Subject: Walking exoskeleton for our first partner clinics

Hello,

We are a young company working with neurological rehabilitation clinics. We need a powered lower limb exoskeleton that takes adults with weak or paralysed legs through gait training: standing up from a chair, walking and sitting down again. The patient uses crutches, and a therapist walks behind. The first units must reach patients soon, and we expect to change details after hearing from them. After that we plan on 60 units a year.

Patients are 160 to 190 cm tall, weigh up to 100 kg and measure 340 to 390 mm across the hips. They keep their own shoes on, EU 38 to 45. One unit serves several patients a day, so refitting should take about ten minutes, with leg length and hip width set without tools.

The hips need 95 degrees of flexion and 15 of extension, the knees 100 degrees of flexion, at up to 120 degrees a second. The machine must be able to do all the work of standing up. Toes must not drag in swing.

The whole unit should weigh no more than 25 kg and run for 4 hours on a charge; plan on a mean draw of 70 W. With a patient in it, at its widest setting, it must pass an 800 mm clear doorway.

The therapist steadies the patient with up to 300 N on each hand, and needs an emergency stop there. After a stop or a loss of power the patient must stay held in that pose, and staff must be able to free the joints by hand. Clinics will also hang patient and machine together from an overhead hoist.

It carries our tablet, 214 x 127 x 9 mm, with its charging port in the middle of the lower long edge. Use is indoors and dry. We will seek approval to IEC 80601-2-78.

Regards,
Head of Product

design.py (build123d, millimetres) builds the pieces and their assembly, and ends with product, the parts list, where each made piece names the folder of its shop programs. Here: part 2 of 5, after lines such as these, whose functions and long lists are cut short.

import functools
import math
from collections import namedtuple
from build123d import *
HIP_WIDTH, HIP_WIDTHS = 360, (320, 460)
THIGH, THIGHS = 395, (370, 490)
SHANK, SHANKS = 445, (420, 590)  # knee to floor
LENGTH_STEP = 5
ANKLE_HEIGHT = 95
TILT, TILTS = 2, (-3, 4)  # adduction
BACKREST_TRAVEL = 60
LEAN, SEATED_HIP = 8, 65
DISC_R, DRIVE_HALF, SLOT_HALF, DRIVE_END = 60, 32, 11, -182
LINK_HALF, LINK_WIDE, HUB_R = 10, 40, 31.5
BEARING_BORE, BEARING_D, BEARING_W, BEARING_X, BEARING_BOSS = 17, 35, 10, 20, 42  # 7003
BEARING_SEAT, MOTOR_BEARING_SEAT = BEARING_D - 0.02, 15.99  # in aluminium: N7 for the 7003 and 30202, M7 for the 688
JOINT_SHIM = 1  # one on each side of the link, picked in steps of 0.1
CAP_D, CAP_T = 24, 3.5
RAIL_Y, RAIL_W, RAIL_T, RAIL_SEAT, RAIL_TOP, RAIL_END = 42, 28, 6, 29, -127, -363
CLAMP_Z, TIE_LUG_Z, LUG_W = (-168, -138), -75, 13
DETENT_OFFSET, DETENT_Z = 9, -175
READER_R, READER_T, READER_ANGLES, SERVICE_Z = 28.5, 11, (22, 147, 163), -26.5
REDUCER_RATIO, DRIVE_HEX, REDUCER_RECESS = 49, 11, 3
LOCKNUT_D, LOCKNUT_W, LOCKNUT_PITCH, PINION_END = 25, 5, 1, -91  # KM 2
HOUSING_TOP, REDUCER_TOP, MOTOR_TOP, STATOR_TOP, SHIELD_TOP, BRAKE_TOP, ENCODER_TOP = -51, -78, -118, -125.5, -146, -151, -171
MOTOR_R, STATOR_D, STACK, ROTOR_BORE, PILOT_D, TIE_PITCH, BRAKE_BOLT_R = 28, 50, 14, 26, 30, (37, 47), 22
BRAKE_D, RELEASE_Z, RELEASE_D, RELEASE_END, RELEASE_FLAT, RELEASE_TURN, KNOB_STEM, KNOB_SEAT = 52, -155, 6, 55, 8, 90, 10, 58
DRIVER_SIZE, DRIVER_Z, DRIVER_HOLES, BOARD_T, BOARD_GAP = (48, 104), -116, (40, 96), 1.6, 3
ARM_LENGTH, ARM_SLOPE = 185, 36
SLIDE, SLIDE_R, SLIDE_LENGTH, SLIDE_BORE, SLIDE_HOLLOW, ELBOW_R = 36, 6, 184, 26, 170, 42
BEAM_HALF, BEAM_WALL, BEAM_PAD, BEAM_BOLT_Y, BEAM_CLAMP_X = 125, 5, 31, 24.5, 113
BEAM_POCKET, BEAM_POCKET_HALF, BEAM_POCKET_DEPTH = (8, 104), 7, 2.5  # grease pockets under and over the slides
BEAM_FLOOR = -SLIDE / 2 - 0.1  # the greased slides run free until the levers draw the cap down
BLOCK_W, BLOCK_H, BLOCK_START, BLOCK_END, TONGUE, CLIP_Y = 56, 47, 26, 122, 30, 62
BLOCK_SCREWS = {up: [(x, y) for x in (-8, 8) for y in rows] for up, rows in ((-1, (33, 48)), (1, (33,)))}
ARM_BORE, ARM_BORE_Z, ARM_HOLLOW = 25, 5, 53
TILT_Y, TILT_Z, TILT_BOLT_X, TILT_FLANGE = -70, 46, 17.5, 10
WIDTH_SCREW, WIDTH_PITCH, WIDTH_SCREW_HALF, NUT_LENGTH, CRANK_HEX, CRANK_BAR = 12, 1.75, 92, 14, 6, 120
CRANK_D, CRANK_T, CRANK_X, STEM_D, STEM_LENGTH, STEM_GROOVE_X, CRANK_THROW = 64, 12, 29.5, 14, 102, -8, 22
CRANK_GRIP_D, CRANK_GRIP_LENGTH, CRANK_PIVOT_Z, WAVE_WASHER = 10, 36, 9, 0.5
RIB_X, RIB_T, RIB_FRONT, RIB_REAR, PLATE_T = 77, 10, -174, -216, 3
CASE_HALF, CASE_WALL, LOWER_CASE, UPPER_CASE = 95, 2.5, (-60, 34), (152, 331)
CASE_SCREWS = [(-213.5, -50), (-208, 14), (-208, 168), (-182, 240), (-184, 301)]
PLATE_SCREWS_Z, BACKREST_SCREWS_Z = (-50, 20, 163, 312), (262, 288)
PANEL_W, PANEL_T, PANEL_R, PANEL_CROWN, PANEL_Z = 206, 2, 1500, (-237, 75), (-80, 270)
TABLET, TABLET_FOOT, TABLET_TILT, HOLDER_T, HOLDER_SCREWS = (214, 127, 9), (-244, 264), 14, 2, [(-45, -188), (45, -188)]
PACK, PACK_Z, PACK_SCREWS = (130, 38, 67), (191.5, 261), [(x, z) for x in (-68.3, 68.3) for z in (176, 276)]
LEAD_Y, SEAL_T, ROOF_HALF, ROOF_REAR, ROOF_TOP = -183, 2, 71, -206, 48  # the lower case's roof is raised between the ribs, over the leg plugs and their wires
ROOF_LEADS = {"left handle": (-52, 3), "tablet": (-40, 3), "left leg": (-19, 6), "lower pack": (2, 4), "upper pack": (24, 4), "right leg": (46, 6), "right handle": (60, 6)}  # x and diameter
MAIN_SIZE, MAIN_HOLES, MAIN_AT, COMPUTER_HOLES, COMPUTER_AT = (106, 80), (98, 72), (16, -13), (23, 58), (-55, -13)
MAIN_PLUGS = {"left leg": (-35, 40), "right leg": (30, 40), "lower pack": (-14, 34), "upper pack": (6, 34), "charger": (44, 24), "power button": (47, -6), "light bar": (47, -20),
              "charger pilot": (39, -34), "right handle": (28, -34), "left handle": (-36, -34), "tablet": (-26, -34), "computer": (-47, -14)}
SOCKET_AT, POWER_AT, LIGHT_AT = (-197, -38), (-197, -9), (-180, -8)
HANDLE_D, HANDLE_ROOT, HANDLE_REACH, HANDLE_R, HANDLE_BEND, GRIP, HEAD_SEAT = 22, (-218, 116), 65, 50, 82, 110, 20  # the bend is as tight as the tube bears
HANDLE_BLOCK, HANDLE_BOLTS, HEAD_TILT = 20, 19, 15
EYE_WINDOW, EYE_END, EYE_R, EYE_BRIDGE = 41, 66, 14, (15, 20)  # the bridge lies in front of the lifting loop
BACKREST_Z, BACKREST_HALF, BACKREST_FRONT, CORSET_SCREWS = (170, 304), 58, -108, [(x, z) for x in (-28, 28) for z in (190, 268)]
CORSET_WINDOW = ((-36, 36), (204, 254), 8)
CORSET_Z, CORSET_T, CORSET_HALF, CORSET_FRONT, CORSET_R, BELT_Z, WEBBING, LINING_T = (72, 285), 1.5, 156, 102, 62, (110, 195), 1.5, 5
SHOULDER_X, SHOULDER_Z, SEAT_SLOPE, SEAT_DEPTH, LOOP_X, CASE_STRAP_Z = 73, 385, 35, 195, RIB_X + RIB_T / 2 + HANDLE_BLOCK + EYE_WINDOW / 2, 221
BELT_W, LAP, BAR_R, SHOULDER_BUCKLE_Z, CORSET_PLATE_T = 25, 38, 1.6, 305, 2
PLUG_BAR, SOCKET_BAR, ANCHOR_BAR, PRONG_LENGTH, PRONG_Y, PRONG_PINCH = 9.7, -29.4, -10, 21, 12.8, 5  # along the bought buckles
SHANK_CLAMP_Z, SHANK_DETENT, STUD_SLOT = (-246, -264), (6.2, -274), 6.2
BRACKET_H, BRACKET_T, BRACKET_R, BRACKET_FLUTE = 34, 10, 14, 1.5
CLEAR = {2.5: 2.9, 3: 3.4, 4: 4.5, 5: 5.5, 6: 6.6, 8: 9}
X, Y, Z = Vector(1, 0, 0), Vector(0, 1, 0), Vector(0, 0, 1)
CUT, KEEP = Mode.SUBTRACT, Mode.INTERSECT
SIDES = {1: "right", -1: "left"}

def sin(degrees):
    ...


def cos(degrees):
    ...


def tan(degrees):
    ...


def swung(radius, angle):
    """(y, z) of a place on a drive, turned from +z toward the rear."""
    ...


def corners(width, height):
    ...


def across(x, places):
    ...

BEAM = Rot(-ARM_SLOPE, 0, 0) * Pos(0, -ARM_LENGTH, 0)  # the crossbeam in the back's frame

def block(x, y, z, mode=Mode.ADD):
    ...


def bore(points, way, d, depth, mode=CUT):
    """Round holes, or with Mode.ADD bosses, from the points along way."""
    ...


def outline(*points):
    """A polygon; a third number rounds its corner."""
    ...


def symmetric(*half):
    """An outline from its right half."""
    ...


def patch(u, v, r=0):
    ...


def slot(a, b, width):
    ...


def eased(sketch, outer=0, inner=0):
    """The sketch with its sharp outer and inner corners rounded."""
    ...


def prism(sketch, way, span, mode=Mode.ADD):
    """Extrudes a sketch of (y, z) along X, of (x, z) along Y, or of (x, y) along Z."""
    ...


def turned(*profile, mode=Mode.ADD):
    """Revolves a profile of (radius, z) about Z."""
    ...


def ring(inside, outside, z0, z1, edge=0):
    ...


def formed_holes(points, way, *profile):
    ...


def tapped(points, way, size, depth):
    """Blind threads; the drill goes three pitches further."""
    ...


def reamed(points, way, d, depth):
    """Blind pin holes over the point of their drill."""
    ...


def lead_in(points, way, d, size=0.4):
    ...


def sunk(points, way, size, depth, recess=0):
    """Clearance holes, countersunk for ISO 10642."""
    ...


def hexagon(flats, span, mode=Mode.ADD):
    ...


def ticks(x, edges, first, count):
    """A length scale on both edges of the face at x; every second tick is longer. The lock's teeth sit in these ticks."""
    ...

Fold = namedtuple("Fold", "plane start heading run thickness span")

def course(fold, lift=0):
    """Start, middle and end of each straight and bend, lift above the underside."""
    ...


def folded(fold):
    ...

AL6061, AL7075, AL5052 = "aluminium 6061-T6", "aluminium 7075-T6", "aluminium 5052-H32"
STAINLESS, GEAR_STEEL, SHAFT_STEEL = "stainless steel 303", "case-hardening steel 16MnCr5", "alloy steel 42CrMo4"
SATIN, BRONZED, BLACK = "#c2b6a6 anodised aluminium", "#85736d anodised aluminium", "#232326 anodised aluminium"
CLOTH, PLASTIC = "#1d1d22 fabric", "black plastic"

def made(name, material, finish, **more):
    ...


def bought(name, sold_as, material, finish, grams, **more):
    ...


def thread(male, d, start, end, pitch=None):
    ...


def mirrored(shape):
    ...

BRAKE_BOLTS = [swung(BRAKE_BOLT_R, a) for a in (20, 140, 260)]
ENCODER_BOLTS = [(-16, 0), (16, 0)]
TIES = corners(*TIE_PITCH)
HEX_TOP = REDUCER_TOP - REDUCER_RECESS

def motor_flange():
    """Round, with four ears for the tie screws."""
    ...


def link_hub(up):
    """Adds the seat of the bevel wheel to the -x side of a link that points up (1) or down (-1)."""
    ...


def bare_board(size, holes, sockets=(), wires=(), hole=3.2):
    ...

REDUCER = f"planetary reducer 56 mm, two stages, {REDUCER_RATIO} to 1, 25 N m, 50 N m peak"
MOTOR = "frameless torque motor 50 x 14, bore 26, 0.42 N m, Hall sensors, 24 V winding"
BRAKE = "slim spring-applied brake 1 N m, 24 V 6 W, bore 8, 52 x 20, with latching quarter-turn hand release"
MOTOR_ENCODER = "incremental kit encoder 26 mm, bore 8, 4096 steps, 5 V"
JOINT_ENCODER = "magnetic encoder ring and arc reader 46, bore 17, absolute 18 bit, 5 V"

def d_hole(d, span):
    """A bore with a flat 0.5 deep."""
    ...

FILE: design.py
@bought("Reducer case", REDUCER, "steel", "blackened steel", 300)
def make_reducer_case():
    with BuildPart() as case:
        prism(motor_flange(), Z, (MOTOR_TOP, REDUCER_TOP))
        ring(0, BEARING_SEAT - 0.04, REDUCER_TOP - 1, REDUCER_TOP + 2, 0.4)
        turned((0, 0), (LOCKNUT_D / 2 + 1, 0), (LOCKNUT_D / 2 + 1, HEX_TOP), (10.05, HEX_TOP), (10.05, HEX_TOP - 5.9), (21, HEX_TOP - 5.9), (21, MOTOR_TOP + 15.9), (6.05, MOTOR_TOP + 15.9), (6.05, MOTOR_TOP + 2.5),
               (PILOT_D / 2, MOTOR_TOP + 2.5), (PILOT_D / 2, MOTOR_TOP), (0, MOTOR_TOP), mode=CUT)
        lead_in([(0, 0, MOTOR_TOP)], Z, PILOT_D)
        bore([(x, y, MOTOR_TOP) for x, y in TIES], Z, CLEAR[4], REDUCER_TOP - MOTOR_TOP)
    return case.part


@bought("Reducer carrier", REDUCER, "steel", "steel", 150)
def make_reducer_carrier():
    with BuildPart() as carrier:
        turned((0, HEX_TOP - 0.3), (10, HEX_TOP - 0.3), (10, HEX_TOP - 6), (20, HEX_TOP - 6), (20, MOTOR_TOP + 16), (0, MOTOR_TOP + 16))
        hexagon(DRIVE_HEX + 0.05, (PINION_END - 1, HEX_TOP), CUT)
    return carrier.part


@bought("Reducer sun", REDUCER, "steel", "steel", 8)
def make_reducer_sun():
    with BuildPart() as sun:
        ring(0, 12, MOTOR_TOP + 4, MOTOR_TOP + 15.5)
        d_hole(6, (MOTOR_TOP, MOTOR_TOP + 12.5))
    return sun.part


@bought("Motor stator", MOTOR, "laminated silicon steel", "steel", 69)
def make_motor_stator():
    with BuildPart() as stator:
        ring(35, STATOR_D - 0.05, STATOR_TOP - STACK, STATOR_TOP)
        with Locations((0, 0, STATOR_TOP - STACK / 2)), PolarLocations(17.5, 18):
            Box(2.4, 1.2, STACK, mode=CUT)
    return stator.part


@bought("Motor windings", MOTOR, "copper, potted", "copper", 22.5)
def make_motor_windings():
    with BuildPart() as windings:
        ring(37.6, 46.8, STATOR_TOP, STATOR_TOP + 4, 1)
    return windings.part


@bought("Motor rotor", MOTOR, "steel ring with neodymium magnets", "nickel", 49)
def make_motor_rotor():
    with BuildPart() as rotor:
        ring(ROTOR_BORE, 33.8, STATOR_TOP - STACK - 2, STATOR_TOP + 2)
    return rotor.part


@bought("Brake body", BRAKE, "steel", "zinc steel", 195, threads=[thread(False, 3, (x, y, ENCODER_TOP), (x, y, ENCODER_TOP + 5)) for x, y in ENCODER_BOLTS])
def make_brake_body():
    with BuildPart() as body:
        ring(15, BRAKE_D, ENCODER_TOP, BRAKE_TOP, 0.5)
        bore([(0, BRAKE_D / 2, RELEASE_Z)], -Y, RELEASE_D + 0.05, 6)
        bore([(0, 0, BRAKE_TOP - 2)], -Z, 38, 3.2)
        bore([(x, y, BRAKE_TOP) for x, y in BRAKE_BOLTS], -Z, CLEAR[3], BRAKE_TOP - ENCODER_TOP)
        bore([(x, y, ENCODER_TOP) for x, y in ENCODER_BOLTS], Z, 3, 5)
    return body.part


@bought("Brake disc", BRAKE, "steel hub with linings", "black linings", 15)
def make_brake_disc():
    with BuildPart() as disc:
        ring(0, 36, BRAKE_TOP - 5.1, BRAKE_TOP - 2.1)
        ring(0, 14, BRAKE_TOP - 10, BRAKE_TOP - 1)
        d_hole(8, (ENCODER_TOP, BRAKE_TOP))
    return disc.part


@bought("Brake release", BRAKE, "steel", "zinc steel", 7, threads=[thread(False, 3, (0, 0, RELEASE_END - 7), (0, 0, RELEASE_END))])
def make_brake_release():
    """Its cam lifts the armature off the disc, and rests just past centre; the springs keep it at either end."""
    with BuildPart() as spindle:
        ring(0, RELEASE_D, BRAKE_D / 2 - 6, RELEASE_END, 0.3)
        block((RELEASE_D / 2 - 0.5, RELEASE_D), (-RELEASE_D, RELEASE_D), (RELEASE_END - RELEASE_FLAT, RELEASE_END), CUT)
        bore([(0, 0, RELEASE_END)], -Z, 3, 7)
    return spindle.part


@bought("Motor encoder", MOTOR_ENCODER, "PC", PLASTIC, 8)
def make_motor_encoder():
    with BuildPart() as case:
        ring(0, 26, ENCODER_TOP - 9, ENCODER_TOP)
        prism(slot(*ENCODER_BOLTS, 7), Z, (ENCODER_TOP - 2, ENCODER_TOP))
        bore([(0, 0, ENCODER_TOP)], -Z, 20, 7.6)
        bore([(x, y, ENCODER_TOP) for x, y in ENCODER_BOLTS], -Z, CLEAR[3], 2)
    return case.part


@bought("Motor encoder disc", MOTOR_ENCODER, "aluminium", "aluminium", 2)
def make_motor_encoder_disc():
    with BuildPart() as disc:
        ring(0, 19, ENCODER_TOP - 6, ENCODER_TOP - 2)
        d_hole(8, (DRIVE_END, ENCODER_TOP))
    return disc.part


@bought("Joint encoder ring", JOINT_ENCODER, "steel", "blackened steel", 45)
def make_joint_encoder_ring():
    with BuildPart() as disc:
        turned((8.52, LINK_HALF), (12, LINK_HALF), (12, 12), (23, 12), (23, 18), (21, 18), (21, 14), (12, 14), (12, BEARING_X - JOINT_SHIM), (8.52, BEARING_X - JOINT_SHIM))
    return disc.part


@bought("Joint encoder reader", JOINT_ENCODER, "PBT", PLASTIC, 16, threads=[thread(False, 3, (-READER_T / 2, *swung(READER_R, a)), (READER_T / 2, *swung(READER_R, a))) for a in READER_ANGLES])
def make_joint_encoder_reader():
    with BuildPart() as reader:
        with BuildSketch(mode=Mode.PRIVATE) as arc:
            Circle(READER_R + 4.5)
            Circle(23.4, mode=CUT)
            add(outline((0, 0), *[swung(DISC_R, a) for a in (READER_ANGLES[0] - 8, 90, READER_ANGLES[2] + 6)]), mode=KEEP)
            with Locations((0, SERVICE_Z)):
                Circle(5.5, mode=CUT)
        prism(arc.sketch, X, (-READER_T / 2, READER_T / 2))
        bore(across(-READER_T / 2, [swung(READER_R, a) for a in READER_ANGLES]), X, 3, READER_T)
    return reader.part


@bought("Thermal pad", "thermal gap pad 3.5 mm, 5 W/mK, 30 x 40", "silicone", "grey rubber", 9)
def make_thermal_pad():
    with BuildPart() as pad:
        block((-15, 15), (-20, 20), (-BOARD_GAP - 0.5, 0))  # squeezed by 0.5
    return pad.part


# ================================================================ Pelvis
BEAM_BOLTS = corners(2 * RIB_X, 2 * BEAM_BOLT_Y)
BEAM_CLAMPS = corners(2 * BEAM_CLAMP_X, 2 * BEAM_BOLT_Y)
BEAM_SKIN = SLIDE / 2 + BEAM_WALL
TILT_SEAT = BEAM.inverse() * Pos(0, TILT_Y, TILT_Z)  # the hip tilt's face in the crossbeam's frame; its y is the axis
TILT_WAY = Vector(0, cos(ARM_SLOPE), sin(ARM_SLOPE))
ARM_IN_LINK = Rot(-90, 0, 0) * Pos(0, -ARM_LENGTH, 0)


def beam_plan():
    with BuildSketch(mode=Mode.PRIVATE) as plan:
        Rectangle(2 * BEAM_HALF, 2 * BEAM_SKIN)
        for side in SIDES:
            add(patch((side * (RIB_X - 7), side * (RIB_X + 7)), (-BEAM_PAD, BEAM_PAD), 2))
            add(patch((side * (BEAM_CLAMP_X - 9), side * BEAM_HALF), (-BEAM_PAD, BEAM_PAD), 2))
    return eased(plan.sketch, inner=5.5)


def grease_pockets(span):
    for side in SIDES:
        prism(patch([side * x for x in BEAM_POCKET], (-BEAM_POCKET_HALF, BEAM_POCKET_HALF), 5.5), Z, span, CUT)


@made("Crossbeam", AL7075, SATIN)
def make_crossbeam():
    with BuildPart() as beam:
        prism(beam_plan(), Z, (-BEAM_SKIN, SLIDE / 2))
        block((-BEAM_HALF, BEAM_HALF), (-SLIDE / 2 - 0.05, SLIDE / 2 + 0.05), (BEAM_FLOOR, SLIDE), CUT)
        grease_pockets((BEAM_FLOOR - BEAM_POCKET_DEPTH, BEAM_FLOOR))
        for side in SIDES:  # the slit that the lever draws shut
            block((side * (RIB_X + 14), side * BEAM_HALF), (-BEAM_PAD, 0), (SLIDE / 2 - 1, SLIDE), CUT)
        bore([(x, y, -BEAM_SKIN) for x, y in BEAM_BOLTS], Z, CLEAR[6], 2 * BEAM_SKIN)
        tapped([(x, y, SLIDE / 2) for x, y in BEAM_CLAMPS], -Z, 6, 14)
        sunk([(0, y, -BEAM_SKIN) for y in (-11, 11)], Z, 4, BEAM_WALL)
    return beam.part


@made("Crossbeam cap", AL7075, SATIN)
def make_crossbeam_cap():
    with BuildPart() as cap:
        prism(beam_plan(), Z, (SLIDE / 2, BEAM_SKIN))
        grease_pockets((SLIDE / 2, SLIDE / 2 + BEAM_POCKET_DEPTH))
        bore([(x, y, BEAM_SKIN) for x, y in BEAM_BOLTS + BEAM_CLAMPS], -Z, CLEAR[6], BEAM_WALL)
    return cap.part


@functools.cache
def slide_body():
    """Square bar that turns forward in an elbow; x = 0 is the leg's plane."""
    half, end = SLIDE / 2, BLOCK_START + TONGUE - 0.5
    with BuildPart() as bar:
        prism(outline((-SLIDE_LENGTH, -half), (half, -half, ELBOW_R + 0.5), (half, end), (-half, end), (-half, half, ELBOW_R + 0.5 - SLIDE), (-SLIDE_LENGTH, half)), Z, (-half, half))
        rims = bar.edges().filter_by(Plane.XY)
        fillet([e for e in rims if e.center().X > 1 - SLIDE_LENGTH and e.center().Y < end - 1], SLIDE_R)
        bore([(-SLIDE_LENGTH, 0, 0)], X, SLIDE_BORE - 1, SLIDE_HOLLOW)
        bore([(-SLIDE_LENGTH, 0, 0)], X, SLIDE_BORE, NUT_LENGTH)
        bore([(NUT_LENGTH / 2 - SLIDE_LENGTH, 0, -half)], Z, 4, half)
        for up, places in BLOCK_SCREWS.items():
            tapped([(x, y, up * half) for x, y in places], -up * Z, 5, 12)
    return bar.part


@made("Right slide", AL7075, SATIN)
def make_right_slide():
    return slide_body()


@made("Left slide", AL7075, SATIN)
def make_left_slide():
    with BuildPart() as bar:
        add(mirrored(slide_body()))
        bore([(-SLIDE, 0, 0)], X, STEM_D + 0.2, 2 * SLIDE)
        bore([(-STEM_GROOVE_X, 0, -SLIDE / 2)], Z, 4, SLIDE / 2)
    return bar.part


def arm_bar(mode):
    """The hip arm on one side of the tilt face, in the crossbeam's frame."""
    with BuildPart(mode=Mode.PRIVATE) as bar:
        block((-BLOCK_W / 2, BLOCK_W / 2), (BLOCK_START, BLOCK_END), (-BLOCK_H / 2, BLOCK_H / 2))
        fillet(bar.edges().filter_by(Axis.X), 2)
        with Locations(TILT_SEAT):
            Box(200, 200, 200, align=(Align.CENTER, Align.MIN, Align.CENTER), mode=mode)
    return bar.part


def tilt_points(y):
    return [(TILT_SEAT * Pos(side * TILT_BOLT_X, y, 0)).position for side in SIDES]


@made("Hip arm", AL7075, SATIN)
def make_hip_arm():
    with BuildPart() as arm:
        add(arm_bar(CUT))
        half = SLIDE / 2 + 0.05
        prism(patch((-half, half), (-half, half), SLIDE_R - 0.5), Y, (BLOCK_START, BLOCK_START + TONGUE), CUT)
        chamfer(arm.faces().sort_by(Axis.Y)[0].inner_wires()[0].edges(), 0.5)
        bore([(0, BLOCK_START, ARM_BORE_Z)], Y, ARM_BORE, ARM_HOLLOW)
        for up, places in BLOCK_SCREWS.items():
            bore([(x, y, up * BLOCK_H / 2) for x, y in places], -up * Z, CLEAR[5], 8)
        tapped([(0, CLIP_Y, -BLOCK_H / 2)], Z, 3, 6)
        reamed([TILT_SEAT.position], -TILT_WAY, 10, 10.5)
        bore(tilt_points(0), -TILT_WAY, 10.5, TILT_FLANGE)  # the bolts' play is the range of the tilt
        bore(tilt_points(-TILT_FLANGE), -TILT_WAY, 19, 40)
    return arm.part


@functools.cache
def hip_link():
    with BuildPart() as link:
        with BuildPart(mode=Mode.PRIVATE) as head:
            add(arm_bar(KEEP))
            reamed([TILT_SEAT.position], TILT_WAY, 10, 10.5)
            tapped(tilt_points(0), TILT_WAY, 8, 15.5)
        add(ARM_IN_LINK * head.part)
        with BuildSketch(mode=Mode.PRIVATE) as tongue:
            Circle(HUB_R)
            neck = ARM_LENGTH - BLOCK_END
            add(symmetric((LINK_WIDE / 2, 0), (LINK_WIDE / 2, neck - 10, 8), (BLOCK_H / 2, neck), (BLOCK_H / 2, neck + 3)))
        prism(eased(tongue.sketch, inner=8), X, (-LINK_HALF, LINK_HALF))
        link_hub(1)
    return link.part


@made("Right hip link", AL7075, SATIN)
def make_right_hip_link():
    return hip_link()


@made("Left hip link", AL7075, SATIN)
def make_left_hip_link():
    return mirrored(hip_link())


def width_screw_blank():
    r, end = WIDTH_SCREW / 2, WIDTH_SCREW_HALF
    with BuildPart() as blank:
        turned((0, -end), (r - 1.2, -end), (r, 1.2 - end), (r, -4.1), (4, -4.1), (4, 4.1), (r, 4.1), (r, end - 1.2), (r - 1.2, end), (0, end))
        reamed([(0, 0, -end)], Z, CRANK_HEX, 10.4)
        tapped([(0, 0, end)], -Z, 4, 8.2)
    return blank.part


@made("Width screw", STAINLESS, "stainless steel", threads=[thread(True, WIDTH_SCREW, (0, 0, side * 4.1), (0, 0, side * WIDTH_SCREW_HALF), WIDTH_PITCH) for side in SIDES])
def make_width_screw():
    """M12, left-handed at +z and right-handed at -z: clockwise widens"""
    with BuildPart() as screw:
        add(width_screw_blank())
        hexagon(CRANK_HEX + 0.12, (-WIDTH_SCREW_HALF, 9 - WIDTH_SCREW_HALF), CUT)
    return screw.part


def width_nut():
    with BuildPart() as nut:
        ring(WIDTH_SCREW, SLIDE_BORE - 0.04, 0, NUT_LENGTH, 0.5)
        bore([(SLIDE_BORE / 2, 0, NUT_LENGTH / 2)], -X, 4.2, 3.5)  # takes the set screw's tip
    return nut.part


NUT_THREAD = [thread(False, WIDTH_SCREW, (0, 0, 0), (0, 0, NUT_LENGTH), WIDTH_PITCH)]


@made("Right width nut", "phosphor bronze", "bronze", threads=NUT_THREAD)
def make_right_width_nut():
    return width_nut()


@made("Left width nut", "phosphor bronze", "bronze", threads=NUT_THREAD)
def make_left_width_nut():
    return width_nut()


@made("Screw bearing", "acetal (POM)", "white plastic")
def make_screw_bearing():
    """A fork that carries the width screw by its neck and keeps it centred"""
    with BuildPart() as fork:
        prism(patch((-17, 17), (BEAM_FLOOR, 12), 2), X, (-4, 4))
        prism(slot((0, 0), (0, SLIDE), 8.1), X, (-4, 4), CUT)
        tapped([(0, y, BEAM_FLOOR) for y in (-11, 11)], Z, 4, 12.2)
    return fork.part


@made("Crank bar", STAINLESS, "stainless steel")
def make_crank_bar():
    with BuildPart() as bar:
        hexagon(CRANK_HEX, (0, CRANK_BAR))
    return bar.part


def crank_stem_blank():
    r, groove = STEM_D / 2, STEM_GROOVE_X - CRANK_X
    with BuildPart() as blank:
        turned((3, -STEM_LENGTH), (r - 0.5, -STEM_LENGTH), (r, 0.5 - STEM_LENGTH), (r, groove - 2.2), (r - 1.5, groove - 2.2), (r - 1.5, groove + 2.2), (r, groove + 2.2), (r, 0), (6, 0), (6, 3), (5.5, 3.5), (3.75, 3.5),
               (3.75, 12 - STEM_LENGTH), (3, 12 - 0.75 * tan(31) - STEM_LENGTH))
    return blank.part


@made("Crank stem", "brass C360", "brass")
def make_crank_stem():
    """Slides along the hexagon bar as the pelvis widens"""
    with BuildPart() as stem:
        add(crank_stem_blank())
        hexagon(CRANK_HEX + 0.15, (-STEM_LENGTH, 13 - STEM_LENGTH), CUT)
    return stem.part


def crank_disc_blank():
    with BuildPart() as blank:
        ring(11.96, CRANK_D, 0, CRANK_T + 1)
        chamfer(blank.edges().group_by(Axis.Z)[-1].sort_by(SortBy.RADIUS)[-1], 1.5)
    return blank.part


@made("Crank disc", AL6061, SATIN)
def make_crank_disc():
    with BuildPart() as disc:
        add(crank_disc_blank())
        with BuildSketch(mode=Mode.PRIVATE) as pocket:
            add(patch((0, CRANK_THROW + CRANK_GRIP_D / 2 + 0.7), (-CRANK_GRIP_D / 2, CRANK_GRIP_D / 2 + WAVE_WASHER), 2.1))
            add(slot((-19, 0), (7, 0), 19))  # room for a finger beside and beyond the handle
        prism(eased(pocket.sketch, inner=4), Z, (3.6, CRANK_T + 1), CUT)
        bore([(CRANK_THROW, -CRANK_D / 2, CRANK_PIVOT_Z)], Y, 3, CRANK_D)
    return disc.part


def crank_handle_blank():
    with BuildPart() as blank:
        ring(0, CRANK_GRIP_D, -3.5, CRANK_GRIP_LENGTH, 2)
    return blank.part


@made("Crank handle", "acetal (POM)", PLASTIC)
def make_crank_handle():
    """Folds into the disc; it runs free on its pin, and a wave washer keeps it where it is put."""
    with BuildPart() as handle:
        add(crank_handle_blank())
        bore([(0, -6, 0)], Y, 3.1, 12)
    return handle.part


# ================================================================ Back
def panel_y(z, inside=PANEL_T):
    return PANEL_CROWN[0] + PANEL_R - math.sqrt((PANEL_R - inside) ** 2 - (z - PANEL_CROWN[1]) ** 2)


def on_beam(y, z):
    return tuple((BEAM * Pos(0, y, z)).position)[1:]


HANDLE_SCREWS = [(HANDLE_ROOT[0], HANDLE_ROOT[1] + side * HANDLE_BOLTS) for side in SIDES]
HANDLE_LEADS = (HANDLE_ROOT[0], HANDLE_ROOT[1] - 5)
BEAM_UP = Vector(0, sin(ARM_SLOPE), cos(ARM_SLOPE))
CASE_FRONT = RIB_FRONT + PLATE_T


@made("Back rib", AL7075, SATIN)
def make_back_rib():
    """Upright of the back frame; the crossbeam is bolted into its notch."""
    low, high, corner = LOWER_CASE[0] + 4, UPPER_CASE[1] - 11, on_beam(-BEAM_PAD - 4, -BEAM_SKIN)
    with BuildPart() as rib:
        prism(outline((RIB_FRONT, low, 3), (RIB_FRONT, 37, 6), (*on_beam(BEAM_PAD, -BEAM_SKIN - 22), 6), on_beam(BEAM_PAD, -BEAM_SKIN), (*corner, 3.5), (RIB_FRONT, corner[1] + (RIB_FRONT - corner[0]) / tan(ARM_SLOPE), 6),
                      (RIB_FRONT, high, 3), (RIB_FRONT - 20, high, 3), (RIB_FRONT - 20, 262, 6.5), (RIB_REAR + 1, 235, 6), (RIB_REAR, 146, 6), (RIB_REAR - 11, 140, 4), (RIB_REAR - 11, 90, 6), (RIB_REAR, 50, 6), (RIB_REAR - 3, low, 3)), X, (-RIB_T / 2, RIB_T / 2))
        for y, z in (((-230, -188), (-22, 4)), ((-206, -186), (28, 76)), ((-208, -182), (178, 230))):  # the lowest window lets the power button leave with the cover
            prism(patch(y, z, 6.5), X, (-RIB_T, RIB_T), CUT)
        bore(across(-RIB_T / 2, [SOCKET_AT]), X, 16.2, RIB_T)  # GX16 panel hole, in a web of 3
        bore(across(-RIB_T / 2, [SOCKET_AT]), X, 22, RIB_T - 3)
        bore(across(-RIB_T / 2, CASE_SCREWS), X, 4, RIB_T)
        bore(across(-RIB_T / 2, HANDLE_SCREWS), X, 5, RIB_T)
        bore(across(-RIB_T / 2, [HANDLE_LEADS]), X, 8, RIB_T)
        tapped(across(0, [on_beam(side * BEAM_BOLT_Y, -BEAM_SKIN) for side in SIDES]), -BEAM_UP, 6, 15.6)
        tapped([(0, RIB_FRONT, z) for z in PLATE_SCREWS_Z], -Y, 4, 10.2)
        tapped([(0, RIB_FRONT, z) for z in BACKREST_SCREWS_Z], -Y, 6, 12)
    return rib.part


def front_plate(span):
    prism(patch((3 - CASE_HALF, CASE_HALF - 3), (span[0] + 3, span[1] - 3), 6), Y, (RIB_FRONT, CASE_FRONT))
    sunk([(side * RIB_X, CASE_FRONT, z) for side in SIDES for z in PLATE_SCREWS_Z if span[0] < z < span[1]], -Y, 4, PLATE_T)


@made("Battery plate", AL5052, BLACK)
def make_battery_plate():
    with BuildPart() as plate:
        front_plate(UPPER_CASE)
        for z in PACK_Z:
            prism(patch((-54, 54), (z - 25, z + 25), 8), Y, (RIB_FRONT, CASE_FRONT), CUT)
        bore([(side * RIB_X, CASE_FRONT, z) for side in SIDES for z in BACKREST_SCREWS_Z], -Y, CLEAR[6], PLATE_T)
        bore([(x, CASE_FRONT, z) for x, z in PACK_SCREWS], -Y, 3, PLATE_T)
    return plate.part


MAIN_POSTS = [(MAIN_AT[0] + x, MAIN_AT[1] + z) for x, z in corners(*MAIN_HOLES)]
COMPUTER_POSTS = [(COMPUTER_AT[0] + x, COMPUTER_AT[1] + z) for x, z in corners(*COMPUTER_HOLES)]


@made("Board plate", AL5052, BLACK)
def make_board_plate():
    with BuildPart() as plate:
        front_plate(LOWER_CASE)
        prism(patch((3 - ROOF_HALF, ROOF_HALF - 3), (0, ROOF_TOP - 3), 2), Y, (RIB_FRONT, CASE_FRONT))
        for posts, size in ((MAIN_POSTS, 3), (COMPUTER_POSTS, 2.5)):
            bore([(x, CASE_FRONT, z) for x, z in posts], -Y, size, PLATE_T)
    return plate.part


def case_body(span, wall):
    """A case whose back follows the rear panel; with a wall, the room inside it."""
    low, high = span[0] + wall, span[1] - wall
    bowed = min(high, PANEL_Z[1])
    with BuildPart(mode=Mode.PRIVATE) as body:
        with BuildSketch(mode=Mode.PRIVATE) as side:
            with BuildLine():
                arc = [(panel_y(z, PANEL_T + wall), z) for z in (low, (low + bowed) / 2, bowed)]
                ThreePointArc(*arc)
                shoulder = [(arc[2][0], 302 - wall / 4), (-204 + wall / 2, high)] if bowed < high else []
                Polyline(arc[2], *shoulder, (CASE_FRONT, high), (CASE_FRONT, low), arc[0])
            make_face()
        prism(side.sketch, X, (-CASE_HALF, CASE_HALF))
        prism(patch((wall - CASE_HALF, CASE_HALF - wall), (low, high), 8 - wall), Y, (PANEL_CROWN[0], CASE_FRONT), KEEP)
    return body.part


def case_shell(span, rib_end):
    add(case_body(span, 0))
    add(case_body(span, CASE_WALL), mode=CUT)
    screws = [p for p in CASE_SCREWS if span[0] < p[1] < span[1]]
    for side in SIDES:
        block((side * (RIB_X - RIB_T / 2 - 0.5), side * (RIB_X + RIB_T / 2 + 0.5)), (RIB_REAR - 1.5, CASE_FRONT), (rib_end - 4, rib_end + 4), CUT)
        bore(across(side * CASE_HALF, screws), -side * X, 10, CASE_HALF - RIB_X - RIB_T / 2, Mode.ADD)
        bore(across(side * CASE_HALF, screws), -side * X, CLEAR[4], CASE_HALF - RIB_X)


@made("Lower case", "PA12", "#8a8174 paint")
def make_lower_case():
    with BuildPart() as case:
        case_shell(LOWER_CASE, LOWER_CASE[1])
        for wall, mode in ((0, Mode.ADD), (CASE_WALL, CUT)):
            block((wall - ROOF_HALF, ROOF_HALF - wall), (ROOF_REAR + wall, CASE_FRONT), (LOWER_CASE[1] - CASE_WALL, ROOF_TOP - wall), mode)
        for x, d in ROOF_LEADS.values():
            prism(slot((x, LEAD_Y), (x, CASE_FRONT + 10), d + 2), Z, (ROOF_TOP - CASE_WALL, ROOF_TOP), CUT)
        prism(patch((SOCKET_AT[0] - 11, SOCKET_AT[0] + 11), (SOCKET_AT[1] - 12, SOCKET_AT[1] + 12), 2), X, (RIB_X + RIB_T, CASE_HALF), CUT)
        block((RIB_X + RIB_T, CASE_HALF), (LIGHT_AT[0] - 3.3, LIGHT_AT[0] + 3.3), (LIGHT_AT[1] - 22.3, LIGHT_AT[1] + 22.3), CUT)
        bore(across(CASE_HALF, [POWER_AT]), -X, 12.4, CASE_WALL)
    return case.part


@made("Cable seal", "rubber EPDM", "black rubber")
def make_cable_seal():
    """Closes the lower case's roof round the leads, which slip in through its slits"""
    with BuildPart() as seal:
        prism(patch((-ROOF_HALF, ROOF_HALF), (LEAD_Y - 12, CASE_FRONT), 2), Z, (0, SEAL_T))
        for x, d in ROOF_LEADS.values():
            bore([(x, LEAD_Y, 0)], Z, d, SEAL_T)
            block((x - 0.2, x + 0.2), (LEAD_Y, CASE_FRONT), (0, SEAL_T), CUT)
    return seal.part

CASE_STRAP_Y, CASE_STRAP_R = panel_y(CASE_STRAP_Z + BELT_W / 2) + WEBBING + 0.3, 4


@made("Upper case", "PA12", "#8a8174 paint")
def make_upper_case():
    with BuildPart() as case:
        case_shell(UPPER_CASE, UPPER_CASE[0])
        prism(patch((-RIB_X, RIB_X), (-222, CASE_FRONT + 10), 3), Z, (UPPER_CASE[0] - 4, UPPER_CASE[0] + 4), CUT)  # cable way
        low, high = (CASE_STRAP_Z + side * (BELT_W / 2 + 1) for side in (-1, 1))
        block((-CASE_HALF, CASE_HALF), (CASE_STRAP_Y - 1.2, CASE_STRAP_Y + CASE_WALL), (low - CASE_WALL, high + CASE_WALL))
        block((-CASE_HALF, CASE_HALF), (panel_y(low), CASE_STRAP_Y), (low - CASE_WALL, low))
        with BuildSketch(mode=Mode.PRIVATE) as way:  # for the case strap, under the rear panel
            add(patch((-CASE_HALF, CASE_HALF), (PANEL_CROWN[0], CASE_STRAP_Y + CASE_STRAP_R)))
            add(patch((-CASE_HALF, CASE_HALF), (CASE_STRAP_Y, CASE_FRONT), CASE_STRAP_R), mode=CUT)
        prism(way.sketch, Z, (low, high), CUT)
        bore([(x, y, UPPER_CASE[1]) for x, y in HOLDER_SCREWS], -Z, 11, 8, Mode.ADD)
        bore([(x, y, UPPER_CASE[1]) for x, y in HOLDER_SCREWS], -Z, 5, 8)
        bore([(0, PANEL_CROWN[0], 308)], Y, 8, 30)  # the tablet's lead
    return case.part


PANEL_ANGLES = [math.degrees(math.asin((z - PANEL_CROWN[1]) / PANEL_R)) for z in PANEL_Z]
REAR_PANEL = Fold(Plane.YZ, (panel_y(PANEL_Z[1], 0), PANEL_Z[1]), -90 - PANEL_ANGLES[1], [(PANEL_ANGLES[1] - PANEL_ANGLES[0], PANEL_R - PANEL_T)], PANEL_T, (-PANEL_W / 2, PANEL_W / 2))


def strip(fold):
    with BuildPart() as band:
        folded(fold)
    return band.part


@made("Rear panel", "ABS", "#2b2c31 plastic")
def make_rear_panel():
    with BuildPart() as panel:
        folded(REAR_PANEL)
        fillet(panel.edges().filter_by(lambda e: e.length < 2 * PANEL_T), 5)
    return panel.part


@made("Battery holder", "PA12", PLASTIC)
def make_battery_holder():
    """Presses both packs onto their plate"""
    rear = RIB_FRONT - PACK[1]
    with BuildPart() as holder:
        prism(patch((-71.5, 71.5), (PACK_Z[0] - PACK[2] / 2 - 2.3, PACK_Z[1] + PACK[2] / 2 + 2.3), 3), Y, (rear - 2, RIB_FRONT))
        for z in PACK_Z:
            block((-PACK[0] / 2 - 0.3, PACK[0] / 2 + 0.3), (rear, RIB_FRONT), (z - PACK[2] / 2 - 0.3, z + PACK[2] / 2 + 0.3), CUT)
            prism(patch((-55, 55), (z - 24, z + 24), 8), Y, (rear - 2, rear), CUT)
        low, high = sorted({z for _, z in PACK_SCREWS})
        for side in SIDES:  # the side walls are thick only round the screws
            for span in ((UPPER_CASE[0], low - 6), (low + 6, high - 6), (high + 6, UPPER_CASE[1])):
                prism(patch((side * (PACK[0] / 2 + 2.3), side * CASE_HALF), span, 2), Y, (rear - 2, RIB_FRONT), CUT)
        block((-30, 50), (rear - 2, rear), (UPPER_CASE[0], PACK_Z[1]), CUT)  # cable way
        bore([(x, RIB_FRONT, z) for x, z in PACK_SCREWS], -Y, CLEAR[3], PACK[1])
        bore([(x, rear + 1, z) for x, z in PACK_SCREWS], -Y, 7.5, 3)
    return holder.part


@made("Main board", "FR4", "green")
def make_main_board():
    return bare_board(MAIN_SIZE, MAIN_HOLES, [MAIN_PLUGS[side + " leg"] for side in SIDES.values()])


HOLDER_DROP = (UPPER_CASE[1] - 3 * (1 - sin(TABLET_TILT)) + HOLDER_T * sin(TABLET_TILT) - TABLET_FOOT[1]) / cos(TABLET_TILT)
TABLET_SEAT = Pos(0, *TABLET_FOOT) * Rot(90 - TABLET_TILT, 0, 0)  # y up the tablet, z out of its screen
TABLET_HOLDER = Fold(Plane.YZ, tuple((TABLET_SEAT * Pos(0, -HOLDER_T, 11)).position)[1:], -TABLET_TILT, [9, (90, 2), HOLDER_DROP - 2, (TABLET_TILT - 90, 3), 48], HOLDER_T, (-70, 70))


@made("Tablet holder", AL5052, BLACK)
def make_tablet_holder():
    with BuildPart() as holder:
        folded(TABLET_HOLDER)
        bore([(x, y, UPPER_CASE[1]) for x, y in HOLDER_SCREWS], Z, CLEAR[4], HOLDER_T)
        with Locations(TABLET_SEAT):
            Box(104, 30, 30, mode=CUT)  # leaves two hooks, and the charging port free
            Box(56, 112, 30, mode=CUT)  # way for the tablet's lead
    return holder.part


HANDLE_WAY = Vector(cos(HANDLE_BEND), 0, sin(HANDLE_BEND))
GRIP_START = Vector(HANDLE_REACH + HANDLE_R * sin(HANDLE_BEND), 0, HANDLE_R * (1 - cos(HANDLE_BEND)))
HANDLE_WALL, SOCKET_BORE = 3, HANDLE_D + 0.15


@made("Handle tube", AL6061, "aluminium")
def make_handle_tube():
    with BuildPart() as tube:
        with BuildLine() as path:
            Line((0, 0, 0), (HANDLE_REACH, 0, 0))
            TangentArc((HANDLE_REACH, 0, 0), GRIP_START, tangent=X)
            Line(GRIP_START, GRIP_START + HANDLE_WAY * (GRIP + HEAD_SEAT))
        with BuildSketch(Plane.YZ):
            Circle(HANDLE_D / 2)
            Circle(HANDLE_D / 2 - HANDLE_WALL, mode=CUT)
        sweep(path=path.line)
        bore([(HANDLE_BLOCK / 2, -HANDLE_D, 0)], Y, 5.1, 2 * HANDLE_D)
        bore([GRIP_START + HANDLE_WAY * (GRIP + HEAD_SEAT / 2)], Y.cross(HANDLE_WAY), 4, HANDLE_D)
    return tube.part


@made("Handle socket", AL6061, SATIN)
def make_handle_socket():
    """Holds the tube on both sides of the lifting loop, and with it makes a closed eye."""
    front = EYE_BRIDGE[1]
    with BuildPart() as socket:
        prism(patch((-EYE_R, front), (-HANDLE_BOLTS - 6, HANDLE_BOLTS + 6), 6), X, (0, HANDLE_BLOCK))
        prism(outline((-EYE_R, -EYE_R, 12), (front, -EYE_R, 3), (front, EYE_R, 3), (-EYE_R, EYE_R, 12)), X, (HANDLE_BLOCK, EYE_END))
        block((HANDLE_BLOCK, HANDLE_BLOCK + EYE_WINDOW), (-EYE_R, EYE_BRIDGE[0]), (-EYE_R, EYE_R), CUT)
        bore([(0, 0, 0)], X, SOCKET_BORE, EYE_END)
        lead_in([(EYE_END, 0, 0)], -X, SOCKET_BORE)
        bore([(0, 0, side * HANDLE_BOLTS) for side in SIDES], X, CLEAR[5], HANDLE_BLOCK)
        sunk([(HANDLE_BLOCK / 2, -EYE_R, 0)], Y, 5, EYE_R)
        bore([(HANDLE_BLOCK / 2, 0, 0)], Y, 5, front)
    return socket.part


HEAD_FACE = Pos(0, -27, 46) * Rot(90 + HEAD_TILT, 0, 0)  # z looks at the therapist
HEAD_HALF, HEAD_SCREW, STOP_AT = 21, 17, (14, 49)
COLLAR_R, COLLAR_SEAT = 16, 15.2


def collar_screw_hole():
    bore([(0, 0, HEAD_SEAT / 2)], X, CLEAR[4], COLLAR_R)
    bore([(COLLAR_SEAT, 0, HEAD_SEAT / 2)], X, 8.5, 1)


@made("Right handle head", "PA12", PLASTIC)
def make_right_handle_head():
    with BuildPart() as head:
        side = lambda w: outline((-50, 22 + w), (34 - w, 22 + w, 20 - w), (34 - w, 74 - w, 24 - w), (-50, 74 - w))
        prism(side(0), X, (-HEAD_HALF, HEAD_HALF))
        fillet(head.edges().filter_by(Plane.YZ).filter_by(lambda e: e.center().Y > -49), 4)
        prism(side(2.5), X, (2.5 - HEAD_HALF, HEAD_HALF - 2.5), CUT)
        with Locations(*[HEAD_FACE * Pos(0, 2 + s * (HEAD_SCREW + 1.5), 0) for s in SIDES]):
            Box(2 * HEAD_HALF - 4, 11, 9, align=(Align.CENTER, Align.CENTER, Align.MAX))
        with Locations(HEAD_FACE):
            Box(100, 100, 50, align=(Align.CENTER, Align.CENTER, Align.MIN), mode=CUT)
        bore([(HEAD_FACE * Pos(0, 2 + s * HEAD_SCREW, 0)).position for s in SIDES], Vector(0, cos(HEAD_TILT), sin(HEAD_TILT)), 5, 8)
        ring(0, 2 * COLLAR_R, 0, 23)
        collar_screw_hole()
        bore([(0, 0, 0)], Z, HANDLE_D + 0.3, HEAD_SEAT)
        bore([(0, 0, 0)], Z, 15, 26)
        bore(across(-HEAD_HALF, [STOP_AT]), X, 16.4, 2.5)
    return head.part


@made("Button plate", AL5052, BLACK)
def make_button_plate():
    with BuildPart() as plate:
        prism(patch((-HEAD_HALF, HEAD_HALF), (-26.5, 26.5), 4), Z, (0, 2))
        bore([(0, 0, 0)], Z, 12.2, 2)
        bore([(0, s * HEAD_SCREW, 0) for s in SIDES], Z, CLEAR[4], 2)
    return plate.part


LEFT_HEAD = 42


@made("Left handle head", "PA12", PLASTIC)
def make_left_handle_head():
    r = HANDLE_D / 2 + 0.15
    with BuildPart() as head:
        turned((r, 0), (COLLAR_R, 0), (COLLAR_R, LEFT_HEAD, 4), (6.2, LEFT_HEAD), (6.2, LEFT_HEAD - 2), (9.5, LEFT_HEAD - 2), (9.5, HEAD_SEAT), (r, HEAD_SEAT))
        collar_screw_hole()
    return head.part


BACKREST_WEB = BACKREST_FRONT - CASE_FRONT - 2 * (4 + PLATE_T)
BACKREST = Fold(Plane.XY, (-BACKREST_HALF - 32, CASE_FRONT), 0, [28, (90, 4), BACKREST_WEB, (-90, 4), 2 * (BACKREST_HALF - 4 - PLATE_T), (-90, 4), BACKREST_WEB, (90, 4), 28], PLATE_T, BACKREST_Z)


@made("Backrest", AL5052, BLACK)
def make_backrest():
    """Carries the corset, and slides up for taller wearers."""
    with BuildPart() as rest:
        folded(BACKREST)
        for side in SIDES:
            prism(slot((side * RIB_X, BACKREST_SCREWS_Z[0] - BACKREST_TRAVEL), (side * RIB_X, BACKREST_SCREWS_Z[1]), CLEAR[6]), Y, (CASE_FRONT, CASE_FRONT + PLATE_T), CUT)
        prism(patch((CASE_FRONT + 20, BACKREST_FRONT - 20), (BACKREST_Z[0] + 18, BACKREST_Z[1] - 18), 8), X, (-BACKREST_HALF, BACKREST_HALF), CUT)
        prism(patch(*CORSET_WINDOW), Y, (BACKREST_FRONT - PLATE_T, BACKREST_FRONT), CUT)
        bore([(x, BACKREST_FRONT, z) for x, z in CORSET_SCREWS], -Y, 5.4, PLATE_T)  # M4 self-clinching nuts
    return rest.part


# ================================================================ Harness
CORSET_FLAT, CORSET_GAP = CORSET_HALF - CORSET_R, 45
CORSET_SIDE = CORSET_FRONT - BACKREST_FRONT - 2 * CORSET_R


def round_trunk(inset, thickness):
    turn = [(90, CORSET_R - inset - thickness), CORSET_SIDE, (90, CORSET_R - inset - thickness)]
    return Fold(Plane.XY, (-CORSET_GAP, CORSET_FRONT - inset), 180, [CORSET_FLAT - CORSET_GAP, *turn, 2 * CORSET_FLAT, *turn, CORSET_FLAT - CORSET_GAP], thickness, CORSET_Z)


CORSET, CORSET_LINING = round_trunk(0, CORSET_T), round_trunk(CORSET_T, LINING_T)
BELT_SPAN, LAYER, HITCH_ANGLE = (-BELT_W / 2, BELT_W / 2), WEBBING + 0.1, 45
HITCH_RUN = (2 * BAR_R + WEBBING - LAYER - (2 * BAR_R + WEBBING) * (1 - cos(HITCH_ANGLE))) / sin(HITCH_ANGLE)
HITCH_REACH = (2 * BAR_R + WEBBING) * sin(HITCH_ANGLE) + HITCH_RUN * cos(HITCH_ANGLE)


def hitch(turn, length):
    """Webbing goes round a buckle's bar, to the left (1) or right (-1), and back along itself: a lap that is box-stitched, or the tail that draws it tight."""
    return [(turn * (180 + HITCH_ANGLE), BAR_R), HITCH_RUN, (-turn * HITCH_ANGLE, BAR_R), length]


BELT_JOINT = -(PLUG_BAR + SOCKET_BAR) / 2
BELT_ANGLE = 40  # round the corset's rear corner, where the belts' seams start
BELT_START = (CORSET_FLAT + (CORSET_R + WEBBING) * sin(BELT_ANGLE), BACKREST_FRONT + CORSET_R - (CORSET_R + WEBBING) * cos(BELT_ANGLE))
CORSET_BELT, SOCKET_BELT = (Fold(Plane.XY, BELT_START, BELT_ANGLE, [(90 - BELT_ANGLE, CORSET_R), CORSET_SIDE, (90, CORSET_R), CORSET_FLAT - BELT_JOINT - PLUG_BAR, *hitch(-1, end)], WEBBING, BELT_SPAN)
                            for end in (140, LAP))
SHOULDER_R, SHOULDER_T = 85, 4
SHOULDER_STRAP = Fold(Plane.YZ, (BACKREST_FRONT, SHOULDER_Z - 45), 90, [45, (-90, SHOULDER_R), CORSET_FRONT - BACKREST_FRONT - 2 * SHOULDER_R - SHOULDER_T, (-90, SHOULDER_R), 45], SHOULDER_T, (-20, 20))
SHOULDER_TAB = Fold(Plane.YZ, (CORSET_FRONT, SHOULDER_Z), -90, [SHOULDER_Z - SHOULDER_BUCKLE_Z + SOCKET_BAR, *hitch(1, LAP)], WEBBING, BELT_SPAN)
CHEST_STRAP = Fold(Plane.YZ, (CORSET_FRONT + WEBBING, CORSET_Z[1] - LAP), 90, [SHOULDER_BUCKLE_Z - PLUG_BAR - CORSET_Z[1] + LAP, *hitch(-1, 78)], WEBBING, BELT_SPAN)
SEAT_SIDE, SEAT_R, SEAT_TURN, TAB_HALF = (22, 80), 30, 33, 19
SEAT_PLATE_T, SEAT_BAR, ANCHOR_NECK, ANCHOR_T = 3, 8, BEARING_BORE, 5.5
SEAT_BUCKLE, SEAT_SEAM, CAP_FACE = 56, 75, BEARING_X + BEARING_W + CAP_T
SEAT_FACE = CAP_FACE + JOINT_SHIM + SEAT_PLATE_T
SEAT_DROP = (SEAT_SIDE[1] + SEAT_R * sin(SEAT_TURN) + (SEAT_BUCKLE + ANCHOR_BAR) * cos(SEAT_TURN)) * sin(SEAT_SLOPE)
SEAT_HALF = HIP_WIDTH / 2 + DRIVE_HALF + SEAT_FACE - (TILT_Z + SEAT_DROP) * sin(TILT)
SEAT_SLANT = (SEAT_DEPTH - SEAT_SIDE[1] - SEAT_R - WEBBING) / cos(SEAT_TURN)
SEAT_FLAT = 2 * (SEAT_HALF - SEAT_R - SEAT_SLANT * sin(SEAT_TURN))
SEAT_HITCH = [LAP, (-HITCH_ANGLE, BAR_R), HITCH_RUN, (HITCH_ANGLE, BAR_R), SEAT_BAR, (180, BAR_R)]  # round the seat plate's bar; the lap is box-stitched
SEAT_STRAP = Fold(Plane.XY, (LAYER - SEAT_HALF, -SEAT_SIDE[0] - SEAT_BAR - HITCH_REACH - LAP), 90, [*SEAT_HITCH, SEAT_SIDE[1] - SEAT_SIDE[0], (SEAT_TURN, SEAT_R), SEAT_BUCKLE + ANCHOR_BAR, *hitch(-1, LAP)], WEBBING, BELT_SPAN)
LOOP_DROP, LOOP_BAR, LOOP_LAP, LOOP_SEAM, LOOP_SWING = 108, 2, 80, 14, 2
LOOP_TAPER, LAP_TAPER = (math.degrees(math.asin((HANDLE_D / 2 - inset - LOOP_BAR) / LOOP_DROP)) for inset in (0, LAYER))
LIFTING_LOOP = Fold(Plane.YZ, tuple(Vector(HANDLE_D / 2 - LAYER, -LOOP_SEAM).rotate(Axis.Z, -LAP_TAPER))[:2], -90 - LAP_TAPER,
                    [LOOP_DROP * cos(LAP_TAPER) - LOOP_SEAM, (LOOP_TAPER + LAP_TAPER - 180, LOOP_BAR), LOOP_DROP * cos(LOOP_TAPER), (-180 - LOOP_TAPER - LAP_TAPER, HANDLE_D / 2), LOOP_SEAM + LOOP_LAP], WEBBING, (-20, 20))
STAY_CENTRES, STAY_BUCKLE = Vector(CORSET_FLAT - CASE_HALF + CASE_STRAP_R, BACKREST_FRONT + CORSET_R - CASE_STRAP_Y - CASE_STRAP_R), 56
STAY_SLANT = math.degrees(math.asin((CORSET_R - CASE_STRAP_R) / STAY_CENTRES.length))
STAY_HEADING = STAY_CENTRES.get_angle(X) - STAY_SLANT
CORSET_STAY = Fold(Plane.XY, (CORSET_HALF, BACKREST_FRONT + CORSET_R + 20), -90, [20, (STAY_HEADING - 90, CORSET_R), STAY_CENTRES.length * cos(STAY_SLANT) - STAY_BUCKLE, *hitch(1, 60)], WEBBING, BELT_SPAN)


def both_ways(half):
    """A strip from its right half, which starts on the middle line toward +x."""
    end, heading = course(half)[-1][2], sum(leg[0] for leg in half.run if isinstance(leg, tuple))
    return half._replace(start=(-end.X, end.Y), heading=-heading, run=[*half.run[:0:-1], 2 * half.run[0], *half.run[1:]])


CASE_STRAP = both_ways(Fold(Plane.XY, (0, CASE_STRAP_Y - WEBBING), 0, [CASE_HALF - CASE_STRAP_R, (STAY_HEADING, CASE_STRAP_R), STAY_BUCKLE + ANCHOR_BAR, *hitch(-1, LAP)], WEBBING, BELT_SPAN))


@made("Corset", "fabric", CLOTH)
def make_corset():
    """Stiff cloth, with a yoke for the shoulder straps."""
    with BuildPart() as corset:
        folded(CORSET)
        half = [(CORSET_FLAT - 1, CORSET_Z[1] - 1), (CORSET_FLAT - 1, SHOULDER_Z, 5), (SHOULDER_X - 25, SHOULDER_Z, 5), (SHOULDER_X - 45, SHOULDER_Z - 20, 20)]
        prism(symmetric(*half), Y, (BACKREST_FRONT, BACKREST_FRONT + CORSET_T))
        bore([(x, BACKREST_FRONT, z) for x, z in CORSET_SCREWS], Y, CLEAR[4], CORSET_T)
    return corset.part


@made("Corset lining", "foam", CLOTH)
def make_corset_lining():
    with BuildPart() as lining:
        folded(CORSET_LINING)
        prism(patch((-BACKREST_HALF, BACKREST_HALF), (BACKREST_Z[0] - 1, BACKREST_Z[1] + 20), 13), Y, (BACKREST_FRONT, BACKREST_FRONT + 2 * LINING_T), CUT)
    return lining.part


@made("Corset plate", AL5052, BLACK)
def make_corset_plate():
    """Clamps the corset's back and yoke to the backrest, under the body pad"""
    span = (BACKREST_FRONT + CORSET_T, BACKREST_FRONT + CORSET_T + CORSET_PLATE_T)
    with BuildPart() as plate:
        prism(patch((1 - BACKREST_HALF, BACKREST_HALF - 1), BACKREST_Z, 12), Y, span)
        prism(patch(*CORSET_WINDOW), Y, span, CUT)
        bore([(x, span[0], z) for x, z in CORSET_SCREWS], Y, CLEAR[4], CORSET_PLATE_T)
    return plate.part


@made("Corset belt", "fabric", CLOTH)
def make_corset_belt():
    return strip(CORSET_BELT)


@made("Shoulder strap", "fabric", CLOTH)
def make_shoulder_strap():
    return strip(SHOULDER_STRAP)


@made("Socket belt", "fabric", CLOTH)
def make_socket_belt():
    return strip(SOCKET_BELT)


@made("Shoulder tab", "fabric", CLOTH)
def make_shoulder_tab():
    return strip(SHOULDER_TAB)


@made("Chest strap", "fabric", CLOTH)
def make_chest_strap():
    return strip(CHEST_STRAP)


@made("Corset stay", "fabric", CLOTH)
def make_corset_stay():
    """Ties the corset's side to the strap round the case."""
    return strip(CORSET_STAY)


def pad(width, height, thickness, radius):
    with BuildPart() as sheet:
        with BuildSketch():
            RectangleRounded(width, height, radius)
        extrude(amount=thickness)
    return sheet.part


@made("Body pad", "foam", CLOTH)
def make_body_pad():
    return pad(150, 230, 10, 25)


@made("Seat strap", "fabric", CLOTH)
def make_seat_strap():
    return strip(SEAT_STRAP)


@made("Seat pad", "fabric", CLOTH)
def make_seat_pad():
    return pad(SEAT_FLAT, 100, 3, 15)


TAIL_LENGTH, TAIL_TRAIL, TAIL_DROP, CREASE_AT, CREASE_R = 270, 15, 40, 20, 1.5
TAIL_BEND = (SEAT_SLOPE + TAIL_TRAIL - LEAN, 6)


def seat_run(s):
    """From the seat pad through the buckle and back, as far as the crease."""
    slant = SEAT_SLANT - SEAT_BUCKLE
    run = [SEAT_SEAM, (SEAT_TURN - 90, SEAT_R), slant, *hitch(1, slant - HITCH_REACH), (90 - SEAT_TURN, SEAT_R + LAYER), CREASE_AT]
    return Fold(Plane((0, 0, 0), -s * X, -s * Z), (SEAT_SEAM - SEAT_FLAT / 2, WEBBING - SEAT_DEPTH), 180, run, WEBBING, BELT_SPAN)


@made("Left strap tail", "fabric", CLOTH)
def make_left_strap_tail():
    """Sewn to the seat pad and drawn through the buckle; its spare length folds over at 45 degrees and hangs down."""
    run, middle = seat_run(-1), CREASE_R + WEBBING / 2
    crease = Plane((CREASE_AT - SEAT_FLAT / 2, -SEAT_DEPTH - LAYER - CREASE_R, 0), Y, X - Z)
    end = crease.from_local_coords((-middle, 0, math.pi * middle))
    with BuildPart() as tail:
        folded(run._replace(run=[*run.run[:-1], CREASE_AT + BELT_W]))
        folded(Fold(Plane.YZ.offset(end.X), (end.Y - WEBBING / 2, end.Z + BELT_W), -90, [BELT_W + TAIL_DROP, (-TAIL_BEND[0], TAIL_BEND[1]), TAIL_LENGTH], WEBBING, BELT_SPAN))
        with Locations(crease.location):
            Box(2 * CREASE_R + WEBBING + LAYER, 2 * BELT_W, 4 * BELT_W, align=(Align.CENTER, Align.MIN, Align.CENTER), mode=CUT)
        with BuildSketch(mode=Mode.PRIVATE) as section:
            Rectangle(WEBBING, BELT_W / cos(45))
        loft([crease.location * Rot(0, 0, angle) * Pos(middle, 0, math.radians(angle) * middle) * Rot(90, 0, 0) * section.sketch.face() for angle in range(0, 181, 30)])
    return tail.part


@made("Right strap tail", "fabric", CLOTH)
def make_right_strap_tail():
    return mirrored(make_left_strap_tail())


@made("Lifting loop", "fabric", "#4a4d5a fabric")
def make_lifting_loop():
    """Threaded through its buckle and through the eye of the handle's socket; the ends lap 80 and are box-stitched."""
    return strip(LIFTING_LOOP)


@made("Seat tab", "fabric", CLOTH)
def make_seat_tab():
    """A flap, sewn to the seat strap, that covers the seat plate and its anchor."""
    with BuildPart() as tab:
        prism(patch((-TAB_HALF, TAB_HALF), (-62, 18), 12), Z, (0, WEBBING))
    return tab.part


@made("Seat plate", AL7075, BLACK)
def make_seat_plate():
    """Swivels on the anchor's neck; the seat strap hangs in its slot"""
    half, end = TAB_HALF - 0.5, -SEAT_SIDE[0] - SEAT_BAR
    with BuildPart() as plate:
        prism(symmetric((half, end, 4), (half, 17, 14)), Z, (0, SEAT_PLATE_T))
        prism(patch((-BELT_W / 2 - 1, BELT_W / 2 + 1), (-SEAT_SIDE[0], 5 - SEAT_SIDE[0]), 1), Z, (0, SEAT_PLATE_T), CUT)
        bore([(0, 0, 0)], Z, ANCHOR_NECK + 0.25, SEAT_PLATE_T)
    return plate.part


@made("Seat anchor", STAINLESS, "stainless steel")
def make_seat_anchor():
    """Seats on the hip's pivot cap, so that the screw clamps metal only."""
    r, rim, under = ANCHOR_NECK / 2, CAP_D / 2, JOINT_SHIM + SEAT_PLATE_T + 0.1
    with BuildPart() as anchor:
        turned((0, 0), (r, 0), (r, under), (rim, under), (rim, ANCHOR_T - 0.4), (rim - 0.4, ANCHOR_T), (0, ANCHOR_T))
        sunk([(0, 0, ANCHOR_T)], -Z, 5, ANCHOR_T)
    return anchor.part


@made("Case strap", "fabric", CLOTH)
def make_case_strap():
    return strip(CASE_STRAP)


# ================================================================ Thigh and shank
RAIL_FACE = RAIL_SEAT + RAIL_T
SHANK_BAR_MIN, SHANK_BAR_MAX = (length - ANKLE_HEIGHT for length in SHANKS)  # knee to ankle
SHANK_LOCK_Z = sum(SHANK_CLAMP_Z) / 2
DIMPLE = [(0, 0), (1, 0), (1, 1), (0, 1 + tan(31))]


@made("Thigh rail", AL7075, SATIN)
def make_thigh_rail():
    """Screwed to the hip drive; the knee drive slides on it, clicks in at each step, and is locked in the inner rail's ticks."""
    lengths = range(THIGHS[0], THIGHS[1] + 1, LENGTH_STEP)
    with BuildPart() as rail:
        prism(patch((-RAIL_W / 2, RAIL_W / 2), (RAIL_END, RAIL_TOP), 5.5), X, (RAIL_SEAT, RAIL_FACE))
        prism(slot((0, -THIGHS[0] - CLAMP_Z[0]), (0, -THIGHS[1] - CLAMP_Z[1]), STUD_SLOT), X, (RAIL_SEAT, RAIL_FACE), CUT)
        bore([(RAIL_FACE, 0, z) for z in CLAMP_Z], -X, CLEAR[6], RAIL_T)
        bore([(RAIL_FACE, 0, z) for z in CLAMP_Z], -X, 12, 3)
        formed_holes([(RAIL_SEAT, side * DETENT_OFFSET, -length - DETENT_Z) for side in SIDES for length in lengths], X, *DIMPLE)
        ticks(RAIL_FACE, RAIL_W / 2, -THIGHS[1] - CLAMP_Z[1] - LENGTH_STEP, len(lengths) + 2)
    return rail.part


def angle_bracket(x, front, rear, reach):
    """An L of flat bar: its inner face at x from the front, its back at rear, inward to reach."""
    prism(outline((x, front, 2), (x + BRACKET_T, front, 2), (x + BRACKET_T, rear, BRACKET_R + BRACKET_T), (reach, rear, 2), (reach, rear + BRACKET_T, 2), (x, rear + BRACKET_T, BRACKET_R)), Z, (-BRACKET_H / 2, BRACKET_H / 2))


CUFF_BOLT = 11
